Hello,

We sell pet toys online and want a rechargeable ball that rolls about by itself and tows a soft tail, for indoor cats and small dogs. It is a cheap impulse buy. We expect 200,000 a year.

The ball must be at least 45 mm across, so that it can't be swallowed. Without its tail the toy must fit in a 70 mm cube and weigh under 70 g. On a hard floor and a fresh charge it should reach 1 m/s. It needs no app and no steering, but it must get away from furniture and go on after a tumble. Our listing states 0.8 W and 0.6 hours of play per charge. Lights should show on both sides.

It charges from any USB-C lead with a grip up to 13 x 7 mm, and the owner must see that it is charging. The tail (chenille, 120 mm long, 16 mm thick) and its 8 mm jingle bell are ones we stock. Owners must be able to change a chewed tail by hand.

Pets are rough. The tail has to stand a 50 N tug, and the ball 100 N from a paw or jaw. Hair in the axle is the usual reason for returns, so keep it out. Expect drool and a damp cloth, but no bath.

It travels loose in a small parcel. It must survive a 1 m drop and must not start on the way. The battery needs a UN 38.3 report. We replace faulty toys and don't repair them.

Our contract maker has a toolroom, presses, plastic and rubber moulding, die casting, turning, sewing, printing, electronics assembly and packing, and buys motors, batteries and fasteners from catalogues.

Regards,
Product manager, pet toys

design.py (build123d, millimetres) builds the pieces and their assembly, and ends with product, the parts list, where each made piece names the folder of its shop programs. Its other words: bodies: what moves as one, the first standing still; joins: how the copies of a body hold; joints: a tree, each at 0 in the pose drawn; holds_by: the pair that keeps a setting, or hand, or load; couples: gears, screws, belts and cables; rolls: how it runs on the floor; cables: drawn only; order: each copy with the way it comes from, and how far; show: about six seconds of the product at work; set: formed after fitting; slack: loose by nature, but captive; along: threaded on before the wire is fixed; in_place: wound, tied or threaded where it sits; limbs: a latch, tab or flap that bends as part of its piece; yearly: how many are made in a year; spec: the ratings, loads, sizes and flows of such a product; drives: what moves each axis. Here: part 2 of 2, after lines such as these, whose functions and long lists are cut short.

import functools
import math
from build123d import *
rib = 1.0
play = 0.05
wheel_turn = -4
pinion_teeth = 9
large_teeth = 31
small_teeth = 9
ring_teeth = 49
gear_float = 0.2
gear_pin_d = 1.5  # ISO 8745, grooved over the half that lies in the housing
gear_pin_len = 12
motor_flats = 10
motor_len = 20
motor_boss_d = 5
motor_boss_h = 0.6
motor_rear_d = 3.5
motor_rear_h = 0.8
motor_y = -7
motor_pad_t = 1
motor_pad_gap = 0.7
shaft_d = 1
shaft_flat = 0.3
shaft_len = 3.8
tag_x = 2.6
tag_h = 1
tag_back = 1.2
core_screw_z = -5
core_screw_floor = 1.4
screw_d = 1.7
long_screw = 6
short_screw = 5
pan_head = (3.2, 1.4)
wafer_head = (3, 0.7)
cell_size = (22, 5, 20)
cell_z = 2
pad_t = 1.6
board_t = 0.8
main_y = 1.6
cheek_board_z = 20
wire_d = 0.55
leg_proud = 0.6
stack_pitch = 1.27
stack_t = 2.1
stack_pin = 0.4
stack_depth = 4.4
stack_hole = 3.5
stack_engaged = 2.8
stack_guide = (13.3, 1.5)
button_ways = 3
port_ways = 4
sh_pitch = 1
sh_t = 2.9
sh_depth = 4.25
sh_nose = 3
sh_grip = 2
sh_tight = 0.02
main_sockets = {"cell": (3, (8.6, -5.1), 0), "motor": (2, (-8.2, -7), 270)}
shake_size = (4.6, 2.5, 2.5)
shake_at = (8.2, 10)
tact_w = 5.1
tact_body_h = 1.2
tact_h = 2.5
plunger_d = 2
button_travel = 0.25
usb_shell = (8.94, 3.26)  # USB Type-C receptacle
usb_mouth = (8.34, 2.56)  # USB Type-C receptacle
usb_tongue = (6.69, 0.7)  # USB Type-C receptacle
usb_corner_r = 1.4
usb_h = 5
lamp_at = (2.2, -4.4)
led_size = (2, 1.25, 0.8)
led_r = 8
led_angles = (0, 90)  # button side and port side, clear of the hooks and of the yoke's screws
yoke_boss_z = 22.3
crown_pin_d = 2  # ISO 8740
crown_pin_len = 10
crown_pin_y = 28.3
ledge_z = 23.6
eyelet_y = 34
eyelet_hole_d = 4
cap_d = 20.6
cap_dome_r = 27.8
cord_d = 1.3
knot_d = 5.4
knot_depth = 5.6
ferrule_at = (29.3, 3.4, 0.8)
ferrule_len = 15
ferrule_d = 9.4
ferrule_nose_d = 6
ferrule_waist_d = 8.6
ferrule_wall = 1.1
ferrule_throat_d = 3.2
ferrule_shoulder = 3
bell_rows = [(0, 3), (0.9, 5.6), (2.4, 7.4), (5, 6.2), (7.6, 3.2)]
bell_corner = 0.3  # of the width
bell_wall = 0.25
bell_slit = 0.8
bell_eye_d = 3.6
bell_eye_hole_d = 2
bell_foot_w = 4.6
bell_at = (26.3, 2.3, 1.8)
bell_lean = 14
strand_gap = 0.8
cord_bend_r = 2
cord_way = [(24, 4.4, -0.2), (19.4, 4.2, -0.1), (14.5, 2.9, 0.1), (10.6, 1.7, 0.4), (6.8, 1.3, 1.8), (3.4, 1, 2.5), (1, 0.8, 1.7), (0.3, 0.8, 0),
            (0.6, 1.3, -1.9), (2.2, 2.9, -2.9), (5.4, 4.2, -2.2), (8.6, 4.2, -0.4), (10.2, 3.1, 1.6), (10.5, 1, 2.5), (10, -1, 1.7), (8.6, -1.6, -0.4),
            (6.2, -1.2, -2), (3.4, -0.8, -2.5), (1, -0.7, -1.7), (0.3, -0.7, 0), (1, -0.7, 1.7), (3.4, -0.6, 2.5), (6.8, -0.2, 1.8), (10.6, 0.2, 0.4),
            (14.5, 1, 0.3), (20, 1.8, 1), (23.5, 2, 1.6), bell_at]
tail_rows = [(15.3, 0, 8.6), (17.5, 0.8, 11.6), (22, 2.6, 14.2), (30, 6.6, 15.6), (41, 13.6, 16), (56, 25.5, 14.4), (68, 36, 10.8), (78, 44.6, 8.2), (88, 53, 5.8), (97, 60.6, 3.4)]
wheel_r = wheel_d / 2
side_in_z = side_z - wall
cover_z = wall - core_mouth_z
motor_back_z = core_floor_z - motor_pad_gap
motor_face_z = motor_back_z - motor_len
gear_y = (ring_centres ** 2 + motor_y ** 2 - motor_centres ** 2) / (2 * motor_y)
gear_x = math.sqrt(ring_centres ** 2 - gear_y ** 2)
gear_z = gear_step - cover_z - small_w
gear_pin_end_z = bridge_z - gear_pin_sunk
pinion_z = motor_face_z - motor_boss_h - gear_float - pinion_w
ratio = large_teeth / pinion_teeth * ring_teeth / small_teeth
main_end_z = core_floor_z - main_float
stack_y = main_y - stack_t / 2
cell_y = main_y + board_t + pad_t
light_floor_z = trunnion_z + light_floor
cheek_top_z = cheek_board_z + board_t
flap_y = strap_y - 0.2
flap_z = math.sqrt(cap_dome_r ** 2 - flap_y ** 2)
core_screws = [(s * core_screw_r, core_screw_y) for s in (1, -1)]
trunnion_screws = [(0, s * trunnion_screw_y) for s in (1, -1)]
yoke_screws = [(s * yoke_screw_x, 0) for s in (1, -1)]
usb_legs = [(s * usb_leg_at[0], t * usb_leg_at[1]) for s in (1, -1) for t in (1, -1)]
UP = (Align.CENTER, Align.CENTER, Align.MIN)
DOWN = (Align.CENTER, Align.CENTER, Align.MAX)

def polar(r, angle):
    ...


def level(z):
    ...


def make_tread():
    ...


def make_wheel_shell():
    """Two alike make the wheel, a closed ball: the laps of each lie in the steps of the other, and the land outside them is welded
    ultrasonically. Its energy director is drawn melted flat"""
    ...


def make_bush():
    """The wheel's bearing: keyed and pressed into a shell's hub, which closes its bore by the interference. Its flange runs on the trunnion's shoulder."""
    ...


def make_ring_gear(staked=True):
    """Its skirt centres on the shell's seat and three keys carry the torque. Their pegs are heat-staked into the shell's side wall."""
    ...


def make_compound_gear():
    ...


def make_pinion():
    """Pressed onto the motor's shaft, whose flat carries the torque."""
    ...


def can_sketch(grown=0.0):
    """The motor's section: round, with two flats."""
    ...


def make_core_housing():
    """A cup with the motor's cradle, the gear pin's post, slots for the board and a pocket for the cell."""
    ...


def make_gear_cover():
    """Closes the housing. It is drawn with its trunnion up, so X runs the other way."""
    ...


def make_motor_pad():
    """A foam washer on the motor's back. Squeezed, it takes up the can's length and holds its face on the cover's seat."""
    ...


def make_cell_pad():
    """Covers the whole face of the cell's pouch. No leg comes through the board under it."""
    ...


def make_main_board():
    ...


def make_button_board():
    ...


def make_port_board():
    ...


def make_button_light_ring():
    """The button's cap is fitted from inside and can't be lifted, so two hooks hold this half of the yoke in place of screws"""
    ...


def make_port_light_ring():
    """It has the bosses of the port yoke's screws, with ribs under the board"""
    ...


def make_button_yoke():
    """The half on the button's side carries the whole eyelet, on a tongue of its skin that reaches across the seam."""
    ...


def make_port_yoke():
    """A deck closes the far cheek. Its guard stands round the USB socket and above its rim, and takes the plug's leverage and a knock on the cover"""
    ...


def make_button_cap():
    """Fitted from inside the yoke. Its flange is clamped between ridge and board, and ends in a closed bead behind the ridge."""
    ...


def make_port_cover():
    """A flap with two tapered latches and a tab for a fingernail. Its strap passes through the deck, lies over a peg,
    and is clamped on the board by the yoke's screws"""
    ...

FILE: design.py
# ---------------------------------------------------------------- tail set

def ferrule_sketch(less=0.0):
    """Half the ferrule's outside, or with less the room in it; the nose lies at Z = 0."""
    points = [(ferrule_nose_d / 2 - less, 0), (ferrule_waist_d / 2 - less, ferrule_len * 0.4), (ferrule_d / 2 - less, ferrule_len)]
    with BuildSketch(Plane.XZ) as half:
        with BuildLine():
            Spline(*points, tangents=((0.35, 1), (0.03, 1)))
            Polyline(points[-1], (0, ferrule_len), (0, 0), points[0])
        make_face()
    return half.sketch


def ferrule_throat(grown=0.0):
    """The ring inside the ferrule's nose, whose square shoulder the knot pulls against."""
    throat_r, mouth_r, end = ferrule_throat_d / 2 - grown, ferrule_nose_d / 2 - ferrule_wall - grown, ferrule_shoulder + grown
    with BuildPart() as throat:
        with BuildSketch(Plane.XZ):
            Polygon((mouth_r + 0.1, 0), (ferrule_d, 0), (ferrule_d, end), (throat_r, end), (throat_r, ferrule_wall), align=None)
        revolve(axis=Axis.Z)
    return throat.part


def ferrule_room(less=0.0):
    with BuildPart() as room:
        revolve(ferrule_sketch(ferrule_wall + less), axis=Axis.Z)
        add(ferrule_throat(less), mode=Mode.SUBTRACT)
    return room.part


def make_ferrule():
    with BuildPart() as ferrule:
        revolve(ferrule_sketch(), axis=Axis.Z)
        fillet(ferrule.faces().sort_by(Axis.Z)[0].edges(), 0.4)
        add(ferrule_room(), mode=Mode.SUBTRACT)
    return ferrule.part


def make_cord():
    """A loop, hitched round the eyelet in a lark's head, with both ends in one double knot, which is tied round the tail's core and set with glue."""
    across = Vector(0, *polar(strand_gap, -45))
    nose = Vector(ferrule_at) - Vector(cord_d, 0, 0)
    knot = Vector(ferrule_at) + Vector(knot_depth, 0, 0)
    with BuildPart() as cord:
        with BuildLine() as way:
            FilletPolyline(knot + across, nose + across, *cord_way, nose - across, knot - across, radius=cord_bend_r)
        with BuildSketch(Plane(knot + across, z_dir=(-1, 0, 0))):
            Circle(cord_d / 2)
        sweep(path=way.wire())
        with Locations(knot):
            Sphere(knot_d / 2)
    return cord.part


def make_tail():
    """Chenille pile, squeezed at its root into the ferrule. It lies along Z from the ferrule's nose and droops toward -Y."""
    spine = [Vector(0, -drop, z) for z, drop, _ in tail_rows]
    with BuildPart() as tail:
        for k, (_, _, d) in enumerate(tail_rows):
            way = Vector(0, 0, 1) if k < 2 else spine[min(k + 1, len(spine) - 1)] - spine[k - 1]
            with BuildSketch(Plane(spine[k], x_dir=(1, 0, 0), z_dir=way)):
                Circle(d / 2)
        loft()
        with Locations(spine[-1]):
            Sphere(tail_rows[-1][2] / 2 + 0.1)
        add(ferrule_room(play))
        with Locations((0, 0, ferrule_len)):
            Cylinder(ferrule_d / 2 - ferrule_wall - play, 1, align=UP)
        with Locations((0, 0, knot_depth)):
            Sphere(knot_d / 2 + play, mode=Mode.SUBTRACT)
        with BuildSketch():
            SlotCenterToCenter(2 * strand_gap, cord_d + 0.4, rotation=45)
        extrude(amount=knot_depth, mode=Mode.SUBTRACT)
    return tail.part


def make_bell():
    """Jingle bell of four petals, folded down at a creased shoulder. It hangs toward -Y from the middle of its eye, which has a flared foot."""
    top, eye_t = -bell_eye_d / 2 + 0.5, (bell_eye_d - bell_eye_hole_d) / 2
    height = bell_rows[-1][0]
    with BuildPart() as bell:
        with BuildSketch(Plane.YZ):
            Polygon((top - 0.6, -bell_foot_w / 2), (0, -bell_eye_d / 2 + 0.2), (0, bell_eye_d / 2 - 0.2), (top - 0.6, bell_foot_w / 2), align=None)
            Circle((bell_eye_d - eye_t) / 2 - 0.1, mode=Mode.SUBTRACT)
        extrude(amount=eye_t / 3, both=True)
        Torus((bell_eye_d - eye_t) / 2, eye_t / 2, rotation=(0, 90, 0))
        for less, mode in ((0, Mode.ADD), (bell_wall, Mode.SUBTRACT)):
            for rows in (bell_rows[:3], bell_rows[2:]):
                for depth, width in rows:
                    with BuildSketch(Plane.XZ.offset(min(max(depth, less), height - less) - top)):
                        RectangleRounded(width - 2 * less, width - 2 * less, bell_corner * width - less, rotation=45)
                loft(mode=mode)
        with Locations((0, top - height, 0)):
            Box(bell_slit, height, 2 * height, mode=Mode.SUBTRACT)
            Box(2 * height, height, bell_slit, mode=Mode.SUBTRACT)
    return bell.part


# ---------------------------------------------------------------- bought parts

def make_motor():
    """The front face lies at Z = 0, the can behind it along +Z, with two solder tags on its upper flat."""
    with BuildPart() as motor:
        extrude(can_sketch(), amount=motor_len)
        Cylinder(motor_boss_d / 2, motor_boss_h, align=DOWN)
        with Locations((0, 0, motor_len)):
            Cylinder(motor_rear_d / 2, motor_rear_h, align=UP)
        with Locations(*[(s * tag_x, motor_flats / 2, motor_len - tag_back) for s in (1, -1)]):
            Box(0.3, tag_h, 1.4, align=(Align.CENTER, Align.MIN, Align.CENTER))
        with Locations((0, 0, -motor_boss_h)):
            Cylinder(shaft_d / 2 + 0.02, motor_len, align=UP, mode=Mode.SUBTRACT)
    return motor.part


def make_motor_shaft():
    with BuildPart() as shaft:
        with Locations((0, 0, -shaft_len)):
            Cylinder(shaft_d / 2, shaft_len + motor_len - motor_boss_h - play, align=UP)
        with Locations((shaft_flat, 0, -shaft_len)):
            Box(shaft_d, shaft_d, shaft_len - motor_boss_h - gear_float, align=(Align.MIN, Align.CENTER, Align.MIN), mode=Mode.SUBTRACT)
    return shaft.part


def make_cell():
    with BuildPart() as cell:
        Box(cell_size[0], cell_size[2], cell_size[1], align=UP)
        fillet(cell.edges().filter_by(Axis.X), 0.8)
    return cell.part


def plug_nose_sketch(ways, tight=0.0):
    """Two ribs at one side key an SH plug."""
    with BuildSketch() as nose:
        Rectangle((ways + 0.4) * sh_pitch + tight, 1.8 + tight)
        with Locations((0, 0.45)):
            Rectangle((ways + 1) * sh_pitch + tight, 0.9 + tight)
    return nose.sketch


def make_socket(ways):
    """SH socket: its mouth lies at Z = 0 and faces +Z."""
    with BuildPart() as socket:
        Box((ways + 2) * sh_pitch, sh_t, sh_depth, align=DOWN)
        extrude(plug_nose_sketch(ways), amount=-sh_nose, mode=Mode.SUBTRACT)
    return socket.part


def make_plug(ways):
    with BuildPart() as plug:
        Box((ways + 1) * sh_pitch, sh_t - 0.1, sh_grip, align=UP)
        extrude(plug_nose_sketch(ways, sh_tight), amount=-sh_nose)
    return plug.part


def make_stack_socket(ways):
    """Right-angle surface-mount socket: its funnels lie at Z = 0 and face +Z, and the board lies on its +Y side."""
    with BuildPart() as socket:
        Box(ways * stack_pitch, stack_t, stack_depth, align=DOWN)
        with GridLocations(stack_pitch, 0, ways, 1):
            Box(stack_pin, stack_pin, stack_hole, align=DOWN, mode=Mode.SUBTRACT)
            Cone(stack_pin / 4, stack_pitch / 2 - 2 * play, 0.5, align=DOWN, mode=Mode.SUBTRACT)
            with Locations((0, stack_t / 2, -stack_depth)):
                Box(stack_pin, 0.2, 1.4, align=(Align.CENTER, Align.MAX, Align.MAX))
    return socket.part


def make_stacker(ways):
    """Surface-mount header with long pins, hanging from Z = 0. Its second spacer runs in the trunnion's passage."""
    pin = stack_pin + sh_tight
    with BuildPart() as stacker:
        with GridLocations(stack_pitch, 0, ways, 1):
            Box(pin, pin, cheek_board_z - main_end_z + stack_engaged, align=DOWN)
        for k in range(ways):
            with Locations(((k - (ways - 1) / 2) * stack_pitch, (-1) ** k * stack_t / 2)):
                Box(pin, stack_t, stack_pin, align=DOWN)
        for z, height in ((-stack_pin - rib, rib), (stack_guide[0] - cheek_board_z, stack_guide[1])):
            with Locations((0, 0, z)):
                Box(ways * stack_pitch, stack_t, height, align=UP)
    return stacker.part


def make_shake_switch():
    with BuildPart() as switch:
        Box(*shake_size, align=UP)
        chamfer(switch.edges().filter_by(Axis.X).group_by(Axis.Z)[-1], 0.5)
    return switch.part


def make_led():
    """Surface-mount LED: a base with a narrower lens, which shines toward +Z."""
    with BuildPart() as led:
        Box(led_size[0], led_size[1], 0.3, align=UP)
        Box(led_size[0] - 0.7, led_size[1], led_size[2], align=UP)
    return led.part


def make_tact_switch():
    with BuildPart() as switch:
        Box(tact_w, tact_w, tact_body_h, align=UP)
        chamfer(switch.edges().filter_by(Axis.Z), 1)
        with Locations((0, 0, 0.3)):
            Cylinder(plunger_d / 2 + 0.5, 0.3 + button_travel, align=UP, mode=Mode.SUBTRACT)
            Cylinder(plunger_d / 2 + 0.03, tact_body_h, align=UP, mode=Mode.SUBTRACT)
    return switch.part


def make_plunger():
    with BuildPart() as plunger:
        with Locations((0, 0, 0.3 + button_travel)):
            Cylinder(plunger_d / 2 + 0.47, 0.3, align=UP)
            Cylinder(plunger_d / 2, tact_h - 0.3 - button_travel, align=UP)
    return plunger.part


def make_usb_socket():
    with BuildPart() as socket:
        with BuildSketch():
            RectangleRounded(*usb_shell, usb_corner_r)
        extrude(amount=usb_h)
        with BuildSketch(level(usb_h)):
            RectangleRounded(*usb_mouth, 1.1)
        extrude(amount=0.4 - usb_h, mode=Mode.SUBTRACT)
        Box(*usb_tongue, usb_h - 0.5, align=UP)
        with Locations(*usb_legs):
            Box(0.3, 0.6, board_t + leg_proud, align=DOWN)
    return socket.part


def make_screw(length, head):
    """Tapping screw with a cross recess."""
    r, height = head[0] / 2, head[1]
    edge = height * 3 / 7
    with BuildPart() as screw:
        with BuildSketch(Plane.XZ):
            Polygon((0, -length), (0.15, -length), (screw_d / 2, 1.36 - length), (screw_d / 2, 0), (r, 0), (r, height - edge), (r - edge * 5 / 6, height), (0, height), align=None)
        revolve(axis=Axis.Z)
        with Locations((0, 0, height)):
            Box(1.6, 0.4, height / 2, align=DOWN, mode=Mode.SUBTRACT)
            Box(0.4, 1.6, height / 2, align=DOWN, mode=Mode.SUBTRACT)
    return screw.part


def make_grooved_pin(d, length, grooved):
    """Three grooves run so far from its upper end. Each throws up two ridges, which bite into the boss and are left off"""
    with BuildPart() as pin:
        Cylinder(d / 2, length, align=UP)
        chamfer(pin.edges().filter_by(GeomType.CIRCLE), d / 10)
        with BuildSketch(level(length)):
            with PolarLocations(d / 2, 3):
                RegularPolygon(d / 8, 3, rotation=180)
        extrude(amount=-grooved, mode=Mode.SUBTRACT)
    return pin.part


# ---------------------------------------------------------------- places

axle = Location(Plane((0, 0, wheel_r), x_dir=(0, 1, 0), z_dir=(1, 0, 0)))
far_side = axle * Rot(0, 180, 0)
wheel_place = axle * Rot(0, 0, wheel_turn)
board_place = axle * Pos(0, main_y + board_t, 0) * Rot(90, 0, 0)
cell_place = axle * Pos(0, cell_y, cell_z) * Rot(-90, 0, 0)
eyelet_place = axle * Pos(0, eyelet_y, 0)
ferrule_place = eyelet_place * Pos(ferrule_at) * Rot(0, 90, 0)
bell_place = eyelet_place * Pos(bell_at) * Rot(-bell_lean, 0, 0) * Pos(0, -(bell_eye_hole_d - cord_d) / 2 + play, 0)
motor_place = axle * Pos(0, motor_y, motor_face_z)
cheeks = (axle, far_side)
shell_places = (wheel_place, wheel_place * Rot(0, 180, 0))

# The teeth are turned into mesh, from the ring gear back to the motor
gear_bearing = math.degrees(math.atan2(gear_y, gear_x))
motor_bearing = math.degrees(math.atan2(motor_y - gear_y, -gear_x))
gear_turn = gear_bearing + (wheel_turn - gear_bearing) * ring_teeth / small_teeth
pinion_turn = motor_bearing + 180 + 180 / pinion_teeth - (gear_turn - motor_bearing) * large_teeth / pinion_teeth

mouths = {name: board_place * Pos(*at, board_t + sh_t / 2) * Rot(0, 0, facing + 90) * Rot(90, 0, 0) for name, (_, at, facing) in main_sockets.items()}


def spot(x, y, z, place=axle):
    """A point of a piece's frame, in the room."""
    return list((place * Pos(x, y, z)).position)


def heading(x, y, z, place=axle):
    return list((place * Pos(x, y, z)).position - place.position)


if __name__ == "__main__":
    shell, bush, led = make_wheel_shell(), make_bush(), make_led()
    screw, trunnion_screw = make_screw(long_screw, pan_head), make_screw(short_screw, wafer_head)
    assembly = Compound(children=[
        axle * make_core_housing(),  # Core housing-1
        far_side * make_gear_cover(),  # Gear cover-1
        *[axle * Pos(*at, core_screw_z + core_screw_floor) * screw for at in core_screws],  # Core screw
        motor_place * make_motor(),  # Motor-1
        motor_place * Rot(0, 0, pinion_turn) * make_motor_shaft(),  # Motor shaft-1
        motor_place * Pos(0, 0, motor_len + (motor_pad_gap - motor_pad_t) / 2) * make_motor_pad(),  # Motor pad-1
        axle * Pos(0, motor_y, pinion_z) * Rot(0, 0, pinion_turn) * make_pinion(),  # Pinion-1
        axle * Pos(gear_x, gear_y, -gear_pin_end_z) * make_grooved_pin(gear_pin_d, gear_pin_len, gear_pin_len / 2),  # Gear pin-1
        axle * Pos(gear_x, gear_y, gear_z) * Rot(0, 0, gear_turn) * make_compound_gear(),  # Compound gear-1
        board_place * make_main_board(),  # Main board-1
        board_place * Pos(*shake_at, board_t) * make_shake_switch(),  # Vibration switch-1
        cell_place * Pos(0, 0, -pad_t) * make_cell_pad(),  # Cell pad-1
        cell_place * make_cell(),  # Cell-1
        mouths["cell"] * make_socket(3),  # Cell socket-1
        mouths["cell"] * make_plug(3),  # Cell plug-1
        mouths["motor"] * make_socket(2),  # Motor socket-1
        mouths["motor"] * make_plug(2),  # Motor plug-1
        axle * Pos(0, stack_y, main_end_z) * make_stack_socket(button_ways),  # Button socket-1
        far_side * Pos(0, stack_y, main_end_z) * make_stack_socket(port_ways),  # Port socket-1
        *[place * shell for place in shell_places],  # Wheel shell
        *[place * bush for place in shell_places],  # Bush
        wheel_place * Pos(0, 0, -side_in_z) * make_ring_gear(),  # Ring gear-1
        wheel_place * make_tread(),  # Tread-1
        axle * make_button_light_ring(),  # Button light ring-1
        far_side * make_port_light_ring(),  # Port light ring-1
        *[side * Pos(*at, light_floor_z) * trunnion_screw for side in cheeks for at in trunnion_screws],  # Trunnion screw
        axle * Pos(0, 0, cheek_board_z) * make_button_board(),  # Button board-1
        axle * Pos(0, stack_y, cheek_board_z) * make_stacker(button_ways),  # Button stacker-1
        axle * Pos(0, 0, cheek_top_z) * make_tact_switch(),  # Tact switch-1
        axle * Pos(0, 0, cheek_top_z) * make_plunger(),  # Switch plunger-1
        far_side * Pos(0, 0, cheek_board_z) * make_port_board(),  # Port board-1
        far_side * Pos(0, stack_y, cheek_board_z) * make_stacker(port_ways),  # Port stacker-1
        far_side * Pos(0, 0, cheek_top_z) * make_usb_socket(),  # USB socket-1
        *[side * Rot(0, 0, angle + turn) * Pos(led_r, 0, cheek_board_z) * Rot(180, 0, 0) * led for side, angle in zip(cheeks, led_angles) for turn in (0, 180)],  # Light LED
        far_side * Pos(*lamp_at, cheek_top_z) * led,  # Charging lamp-1
        axle * make_button_yoke(),  # Button yoke-1
        far_side * make_port_yoke(),  # Port yoke-1
        axle * Pos(0, crown_pin_y, -crown_pin_len / 2) * make_grooved_pin(crown_pin_d, crown_pin_len, crown_pin_len),  # Crown pin-1
        *[far_side * Pos(*at, ledge_z) * screw for at in yoke_screws],  # Yoke screw
        axle * make_button_cap(),  # Button cap-1
        far_side * make_port_cover(),  # Port cover-1
        eyelet_place * make_cord(),  # Cord-1
        ferrule_place * make_ferrule(),  # Ferrule-1
        ferrule_place * make_tail(),  # Tail-1
        bell_place * make_bell(),  # Bell-1
    ])


X, Y, Z = [1, 0, 0], [0, 1, 0], [0, 0, 1]
NEG_X, NEG_Y, NEG_Z = [-1, 0, 0], [0, -1, 0], [0, 0, -1]


def wire(colour, *way):
    """One 30 AWG wire inside the core, through (x, y, z, heading) about the wheel's centre."""
    return {"d": wire_d, "finish": f"{colour} plastic", "through": [["core", spot(x, y, z), heading(*toward)] for x, y, z, toward in way]}


plug_y = main_y - sh_t / 2
tag_y, tag_z = motor_y + motor_flats / 2 + tag_h / 2 + 0.1, motor_back_z - tag_back
(cell_x, cell_lead_z), (lead_x, lead_z) = main_sockets["cell"][1], main_sockets["motor"][1]
cell_lead_x = cell_size[0] / 2 + 2.2
cell_lead = [wire(colour, (cell_x + sh_grip, plug_y, cell_lead_z + k, X), (cell_lead_x, main_y + board_t, cell_lead_z + k, Y),
                  (cell_lead_x, y, -1.5, Z), (cell_lead_x, y, 3, Z), (cell_size[0] / 2, y, 5.2, NEG_X))
             for k, y, colour in ((-1, cell_y + 1.9, "red"), (0, cell_y + 1.3, "black"), (1, cell_y + 0.7, "white"))]
# The motor lead lies straight beside the cradle, away from the gears, and turns into its socket at the housing's open mouth
lead_bend_r = 2.4
lead_y, bend_z = plug_y - 2 * lead_bend_r, lead_z - sh_grip
motor_lead = [wire(colour, (lead_x + k, plug_y, bend_z, NEG_Z), (lead_x + k, plug_y - lead_bend_r, bend_z - lead_bend_r, NEG_Y), (lead_x + k, lead_y, bend_z, Z),
                   (lead_x + k, lead_y, 0, Z), (lead_x + k, tag_y, 7.5, Z), (-5.4, tag_y, z, X), *end)
              for k, z, colour, end in ((-0.5, tag_z - 0.3, "red", [(-tag_x - 0.15, tag_y, tag_z - 0.3, X)]),
                                        (0.5, tag_z - 1.1, "black", [(-1.6, tag_y, tag_z - 1.1, X), (tag_x - 0.15, tag_y, tag_z - 0.3, X)]))]

blue = "#3f51cf"
motor_name = "DC motor FF-N30, 3.7 V, 9000 rpm at 0.35 mN m and 0.2 A, 2.5 mN m and 0.9 A stalled, D shaft"
motor_rpm = 8200  # at the 3.45 V that reach it
switch_name = "tact switch 5.1 x 5.1 x 2.5, 4 N, 12 V 50 mA"
plugged = [("Cell plug-1", "Cell socket-1"), ("Motor plug-1", "Motor socket-1"), ("Button stacker-1", "Button socket-1"), ("Port stacker-1", "Port socket-1")]
board_parts = ["Vibration switch-1", "Cell socket-1", "Motor socket-1", "Button socket-1", "Port socket-1"]

product = {
    "name": "Self-rolling pet ball",
    "yearly": 200000,
    "pieces": {
        "Tread": {"folder": "tread", "material": "silicone", "finish": f"{blue} rubber"},
        "Wheel shell": {"folder": "wheel_shell", "material": "ABS", "finish": "black plastic"},
        "Bush": {"folder": "bush", "material": "acetal (POM)", "finish": "white plastic"},
        "Ring gear": {"folder": "ring_gear", "material": "acetal (POM)", "finish": "white plastic", "set": True},
        "Compound gear": {"folder": "compound_gear", "material": "PA6", "finish": "#e8e0c8 plastic"},
        "Pinion": {"folder": "pinion", "material": "acetal (POM)", "finish": "white plastic"},
        "Core housing": {"folder": "core_housing", "material": "ABS", "finish": "light grey plastic"},
        "Gear cover": {"folder": "gear_cover", "material": "ABS", "finish": "light grey plastic"},
        "Cell pad": {"folder": "cell_pad", "material": "foam", "finish": "black foam"},
        "Motor pad": {"folder": "motor_pad", "material": "foam", "finish": "black foam"},
        "Main board": {"folder": "main_board", "material": "FR4", "finish": "green"},
        "Button board": {"folder": "button_board", "material": "FR4", "finish": "green"},
        "Port board": {"folder": "port_board", "material": "FR4", "finish": "green"},
        "Button light ring": {"folder": "button_light_ring", "material": "PC", "finish": "#0a5fd0 translucent plastic"},
        "Port light ring": {"folder": "port_light_ring", "material": "PC", "finish": "#0a5fd0 translucent plastic"},
        "Button yoke": {"folder": "button_yoke", "material": "ABS", "finish": "#a6a6a8 plastic"},
        "Port yoke": {"folder": "port_yoke", "material": "ABS", "finish": "#a6a6a8 plastic"},
        "Button cap": {"folder": "button_cap", "material": "silicone", "finish": f"{blue} rubber"},
        "Port cover": {"folder": "port_cover", "material": "silicone", "finish": f"{blue} rubber"},
        "Ferrule": {"folder": "ferrule", "material": "ABS", "finish": "black plastic"},
        "Motor": {"bought": motor_name, "material": "steel", "finish": "zinc steel", "grams": 6.9},
        "Motor shaft": {"bought": motor_name, "material": "steel", "finish": "steel", "grams": 0.14},
        "Cell": {"bought": "lithium polymer cell 502020, 3.7 V 150 mAh, 1 A, with 10k NTC thermistor", "finish": "aluminium", "grams": 3.8},
        "Gear pin": {"bought": f"half-length taper grooved pin ISO 8745 {gear_pin_d} x {gear_pin_len}, 1.63 over its ridges", "material": "steel", "finish": "steel", "grams": 0.16},
        "Crown pin": {"bought": f"grooved pin ISO 8740 {crown_pin_d} x {crown_pin_len}, 2.15 over its ridges", "material": "steel", "finish": "zinc steel", "grams": 0.24},
        "Core screw": {"bought": f"TAPPING {screw_d}x{long_screw}"},
        "Trunnion screw": {"bought": f"wafer-head tapping screw {screw_d} x {short_screw}, head {wafer_head[0]} x {wafer_head[1]}", "material": "steel", "finish": "zinc steel", "grams": 0.1,
                           "threads": [{"male": True, "d": screw_d, "pitch": -0.64, "from": [0, 0, 0], "to": [0, 0, -short_screw]}]},
        "Yoke screw": {"bought": f"TAPPING {screw_d}x{long_screw}"},
        "Vibration switch": {"bought": "surface-mount vibration switch 4.6 x 2.5 x 2.5, 12 V 10 mA", "finish": "black plastic", "grams": 0.08},
        "Tact switch": {"bought": switch_name, "finish": "steel", "grams": 0.08},
        "Switch plunger": {"bought": switch_name, "finish": "brass", "grams": 0.02},
        "USB socket": {"bought": "USB-C receptacle, 6 pins, upright, 5 mm high, four legs, 5 V 3 A", "material": "stainless steel 304", "finish": "stainless steel", "grams": 0.4},
        "Light LED": {"bought": "blue surface-mount LED 2 x 1.25 x 0.8, run at 5 mA", "finish": "white plastic", "grams": 0.01},
        "Charging lamp": {"bought": "red surface-mount LED 2 x 1.25 x 0.8, run at 5 mA", "finish": "red plastic", "grams": 0.01},
        "Cell socket": {"bought": "JST SM03B-SRSS-TB socket, 1 A", "finish": "#efe8d6 plastic", "grams": 0.07},
        "Motor socket": {"bought": "JST SM02B-SRSS-TB socket, 1 A", "finish": "#efe8d6 plastic", "grams": 0.06},
        "Button socket": {"bought": f"right-angle SMD pin socket 1 x {button_ways}, 1.27 mm pitch, 1 A", "finish": "black plastic", "grams": 0.06},
        "Port socket": {"bought": f"right-angle SMD pin socket 1 x {port_ways}, 1.27 mm pitch, 1 A", "finish": "black plastic", "grams": 0.08},
        "Button stacker": {"bought": f"SMD board stacker header 1 x {button_ways}, 1.27 mm pitch, 10 mm long, 1 A", "finish": "brass", "grams": 0.08},
        "Port stacker": {"bought": f"SMD board stacker header 1 x {port_ways}, 1.27 mm pitch, 10 mm long, 1 A", "finish": "brass", "grams": 0.1},
        "Cell plug": {"bought": "JST SHR-03V-S plug, 1 A", "finish": "white plastic", "grams": 0.04},
        "Motor plug": {"bought": "JST SHR-02V-S plug, 1 A", "finish": "white plastic", "grams": 0.03},
        "Cord": {"bought": "braided polyester cord 1.3 mm", "material": "fabric", "finish": "black fabric", "grams": 0.15},
        "Tail": {"bought": "chenille teaser tail 120 mm, polyester pile", "material": "fabric", "finish": "#dcff14 fabric", "grams": 1},
        "Bell": {"bought": "jingle bell 8 mm, nickel-plated steel", "material": "steel", "finish": "chrome", "grams": 0.35},
    },
    "bodies": {
        "core": ["Core housing-1"],
        "wheel": ["Wheel shell-1", "Wheel shell-2", "Bush-1", "Bush-2", "Ring gear-1", "Tread-1"],
        "compound gear": ["Compound gear-1"],
        "rotor": ["Motor shaft-1", "Pinion-1"],
        "button": ["Button cap-1", "Switch plunger-1"],
        "tail": ["Cord-1", "Ferrule-1", "Tail-1"],
        "bell": ["Bell-1"],
    },
    "joins": [
        ["Pinion-1", "Motor shaft-1", "press"],
        ["Gear pin-1", "Core housing-1", "press"],
        ["Wheel shell-1", "Wheel shell-2", "weld"],
        *[[f"Bush-{k}", f"Wheel shell-{k}", "press"] for k in (1, 2)],
        ["Ring gear-1", "Wheel shell-2", "stake"],
        # The pads are foam tape, and their own adhesive is the glue
        ["Cell pad-1", "Main board-1", "glue"],
        ["Cell-1", "Cell pad-1", "glue"],
        ["Motor pad-1", "Motor-1", "glue"],
        *[[part, "Main board-1", "solder"] for part in board_parts],
        *[[part, "Button board-1", "solder"] for part in ("Tact switch-1", "Button stacker-1", "Light LED-1", "Light LED-2")],
        *[[part, "Port board-1", "solder"] for part in ("USB socket-1", "Port stacker-1", "Light LED-3", "Light LED-4", "Charging lamp-1")],
        # The plugs hold by the friction of their contacts and come out by hand
        *[[plug, socket, "press"] for plug, socket in plugged],
        *[["Crown pin-1", half, "press"] for half in ("Button yoke-1", "Port yoke-1")],
        ["Button yoke-1", "Button light ring-1", "snap"],
        ["Port cover-1", "Port yoke-1", "snap"],
        ["Tail-1", "Ferrule-1", "glue"],
        # The cord's knot lies behind the ferrule's shoulder, bedded in the glued root of the tail
        ["Cord-1", "Tail-1", "tie"],
    ],
    "joints": [
        {"name": "wheel", "type": "hinge", "on": "core", "moves": "wheel", "at": spot(0, 0, 0), "axis": X},
        {"name": "compound gear", "type": "hinge", "on": "core", "moves": "compound gear", "at": spot(gear_x, gear_y, -cover_z), "axis": X},
        {"name": "motor", "type": "hinge", "on": "core", "moves": "rotor", "at": spot(0, motor_y, motor_face_z), "axis": X},
        {"name": "button", "type": "slide", "on": "core", "moves": "button", "at": spot(0, 0, cheek_top_z + tact_h), "axis": NEG_X, "range": [0, button_travel], "holds_by": "hand"},
        # The cord's hitch slides and twists round the eyelet
        {"name": "tail", "type": "ball", "on": "core", "moves": "tail", "at": spot(0, eyelet_y, 0), "axis": X, "slack": True},
        # The bell can also slide along the cord
        {"name": "bell", "type": "hinge", "on": "tail", "moves": "bell", "at": spot(*bell_at, eyelet_place), "axis": Y, "slack": True},
    ],
    "limbs": [{"name": "port flap", "of": "Port cover-1", "box": [[-cap_d, -cap_d, yoke_boss_z + play / 2], [cap_d, flap_y, cap_dome_r + 1]],
               "at": spot(0, flap_y, flap_z, far_side), "axis": heading(-1, 0, 0, far_side), "range": [0, 120]}],
    "couples": [
        {"follows": "compound gear", "drive": "wheel", "ratio": ring_teeth / small_teeth, "between": ["Compound gear-1", "Ring gear-1"]},
        {"follows": "motor", "drive": "compound gear", "ratio": -large_teeth / pinion_teeth, "between": ["Pinion-1", "Compound gear-1"]},
    ],
    "drives": [{"joint": "wheel", "by": ["Motor-1", "Motor shaft-1"], "rated": 0.0046, "peak": 0.024, "speed": round(motor_rpm * 6 / ratio), "brake": False}],
    "rolls": {"along": [0, -1, 0], "wheels": [["wheel", "Tread-1"]], "driven_by": "wheel"},
    # Rails: VBAT, 3.0 to 4.2 V and 0.23 A, from the cell through its plug, a resettable fuse (holds 0.35 A, trips at 0.7 A) and the protection switches,
    # which open at 1.2 A. It stays on the main board. VBUS, 5 V and 0.16 A, from the USB socket through a 0.5 A resettable fuse and the port stacker to the charger.
    # Motor: 0.2 A running and 0.69 A stalled behind cell, fuse and switches, from the main board's 1.5 A H-bridge through the motor lead.
    # It has no encoder and no brake: the bridge shorts it to stop it, and before each reversal, in pulses that lengthen, so that the braking ramps up.
    # Cell lead: plus, minus and the thermistor, which charger and controller read. Button stacker: light, key, ground. Port stacker: VBUS, light, charging lamp, ground.
    # The vibration switch on the main board wakes the controller. Against a wall the tread slips and nothing tells of it: a reversal every 1 to 3 s frees the toy.
    # The button held for half a second, a five-minute timer, a held wheel seen at the shunt, a low or hot cell, or a charger (3.4 V at an analogue input)
    # is to stop the motor: the controller has these inputs, but its program is left out.
    # The factory sets a lock in the controller's memory for the parcel, and the first charger at that input clears it
    # Core and yoke move as one, so the stackers stand still in the hollow trunnions.
    "cables": [*cell_lead, *motor_lead],
    "order": [
        {"put": ["Core housing-1"]},
        {"put": ["Gear pin-1"], "from": NEG_X, "travel": 8},
        {"group": "motor", "steps": [
            {"put": ["Motor-1", "Motor shaft-1"]},
            {"put": ["Pinion-1"], "from": NEG_X, "travel": 6},
            {"put": ["Motor pad-1"], "from": X, "travel": 6}]},
        {"put": ["@motor"], "from": NEG_X, "travel": 28},
        {"group": "main board", "steps": [
            {"put": ["Main board-1"]},
            {"put": board_parts, "from": NEG_Z, "travel": 6},
            {"put": ["Cell pad-1"], "from": Z, "travel": 6},
            {"put": ["Cell-1"], "from": Z, "travel": 6},
            {"put": ["Cell plug-1"], "from": Y, "travel": 6}]},
        {"put": ["@main board"], "from": NEG_X, "travel": 28},
        # The motor's plug stands out of the mouth on its lead
        {"put": ["Motor plug-1"], "from": NEG_X, "travel": 4},
        {"put": ["Compound gear-1"], "from": NEG_X, "travel": 10},
        {"put": ["Gear cover-1"], "from": NEG_X, "travel": 15},
        {"put": ["Core screw-1", "Core screw-2"], "from": X, "travel": 25},
        {"group": "geared shell", "steps": [{"put": ["Wheel shell-2"]}, {"put": ["Bush-2"], "from": X, "travel": 22}, {"put": ["Ring gear-1"], "from": X, "travel": 22}]},
        {"put": ["@geared shell"], "from": NEG_X, "travel": 25},
        {"group": "plain shell", "steps": [{"put": ["Wheel shell-1"]}, {"put": ["Bush-1"], "from": NEG_X, "travel": 22}]},
        {"put": ["@plain shell"], "from": X, "travel": 25},
        # The tread is not cut open: one lip is stretched by half and rolled over the wheel. It is drawn unstretched
        {"put": ["Tread-1"], "in_place": "opened"},
        {"put": ["Button light ring-1"], "from": X, "travel": 8},
        {"put": ["Trunnion screw-1", "Trunnion screw-2"], "from": X, "travel": 10},
        {"put": ["Port light ring-1"], "from": NEG_X, "travel": 8},
        {"put": ["Trunnion screw-3", "Trunnion screw-4"], "from": NEG_X, "travel": 10},
        {"group": "button board", "steps": [
            {"put": ["Button board-1"]},
            {"put": ["Tact switch-1", "Switch plunger-1"], "from": X, "travel": 5},
            {"put": ["Button stacker-1", "Light LED-1", "Light LED-2"], "from": NEG_X, "travel": 5}]},
        {"put": ["@button board"], "from": X, "travel": 16},
        {"group": "port board", "steps": [
            {"put": ["Port board-1"]},
            {"put": ["USB socket-1", "Charging lamp-1"], "from": NEG_X, "travel": 5},
            {"put": ["Port stacker-1", "Light LED-3", "Light LED-4"], "from": X, "travel": 5}]},
        {"put": ["@port board"], "from": NEG_X, "travel": 16},

        {"group": "button yoke", "steps": [
            {"put": ["Button yoke-1"]},
            {"put": ["Crown pin-1"], "from": NEG_X, "travel": 8},
            {"put": ["Button cap-1"], "from": NEG_X, "travel": 12}]},
        {"put": ["@button yoke"], "from": X, "travel": 30},
        # The strap is threaded through the deck and laid over its peg; the flap stands open until the screws are in
        {"group": "port yoke", "steps": [{"put": ["Port yoke-1"]}, {"put": ["Port cover-1"], "in_place": "threaded"}]},
        {"put": ["@port yoke"], "from": NEG_X, "travel": 30},
        {"put": ["Yoke screw-1", "Yoke screw-2"], "from": NEG_X, "travel": 10},
        # Bell, ferrule and tail are made up on the cord first, and the finished set is hitched on last
        {"put": ["Cord-1"], "in_place": "tied"},
        {"put": ["Bell-1"], "along": "Cord-1"},
        {"put": ["Ferrule-1"], "along": "Cord-1"},
        {"put": ["Tail-1"], "from": Y, "travel": 20},
    ],
    "show": [
        {"move": {"button": button_travel}, "seconds": 0.3},
        {"light": True, "move": {"button": 0}, "seconds": 0.3},
        {"move": {"wheel": 180, "tail.turn": 12, "tail.lean": 15, "bell": 30}, "seconds": 0.9},
        {"move": {"wheel": 450, "tail.turn": 5, "tail.lean": -15, "bell": -30}, "seconds": 1},
        {"move": {"wheel": 90, "tail.turn": 25, "tail.lean": 10, "bell": 30}, "seconds": 1.4},
        {"move": {"wheel": 360, "tail.turn": 10, "tail.lean": -10, "bell": -20}, "seconds": 1.1},
        {"move": {"wheel": 0, "tail.turn": 0, "tail.lean": 0, "bell": 0}, "seconds": 1.2},
    ],
    "spec": {"grams": 50, "volts": 3.7, "watts": 0.8, "run_hours": 0.6,
             "loads": [{"on": "Button yoke-1", "newtons": 50, "way": Z, "at": spot(0, eyelet_y + eyelet_hole_d / 2, 0)},
                       {"on": "Ferrule-1", "newtons": 50, "way": Y, "at": spot(0, 0, ferrule_shoulder, ferrule_place)}]},
}
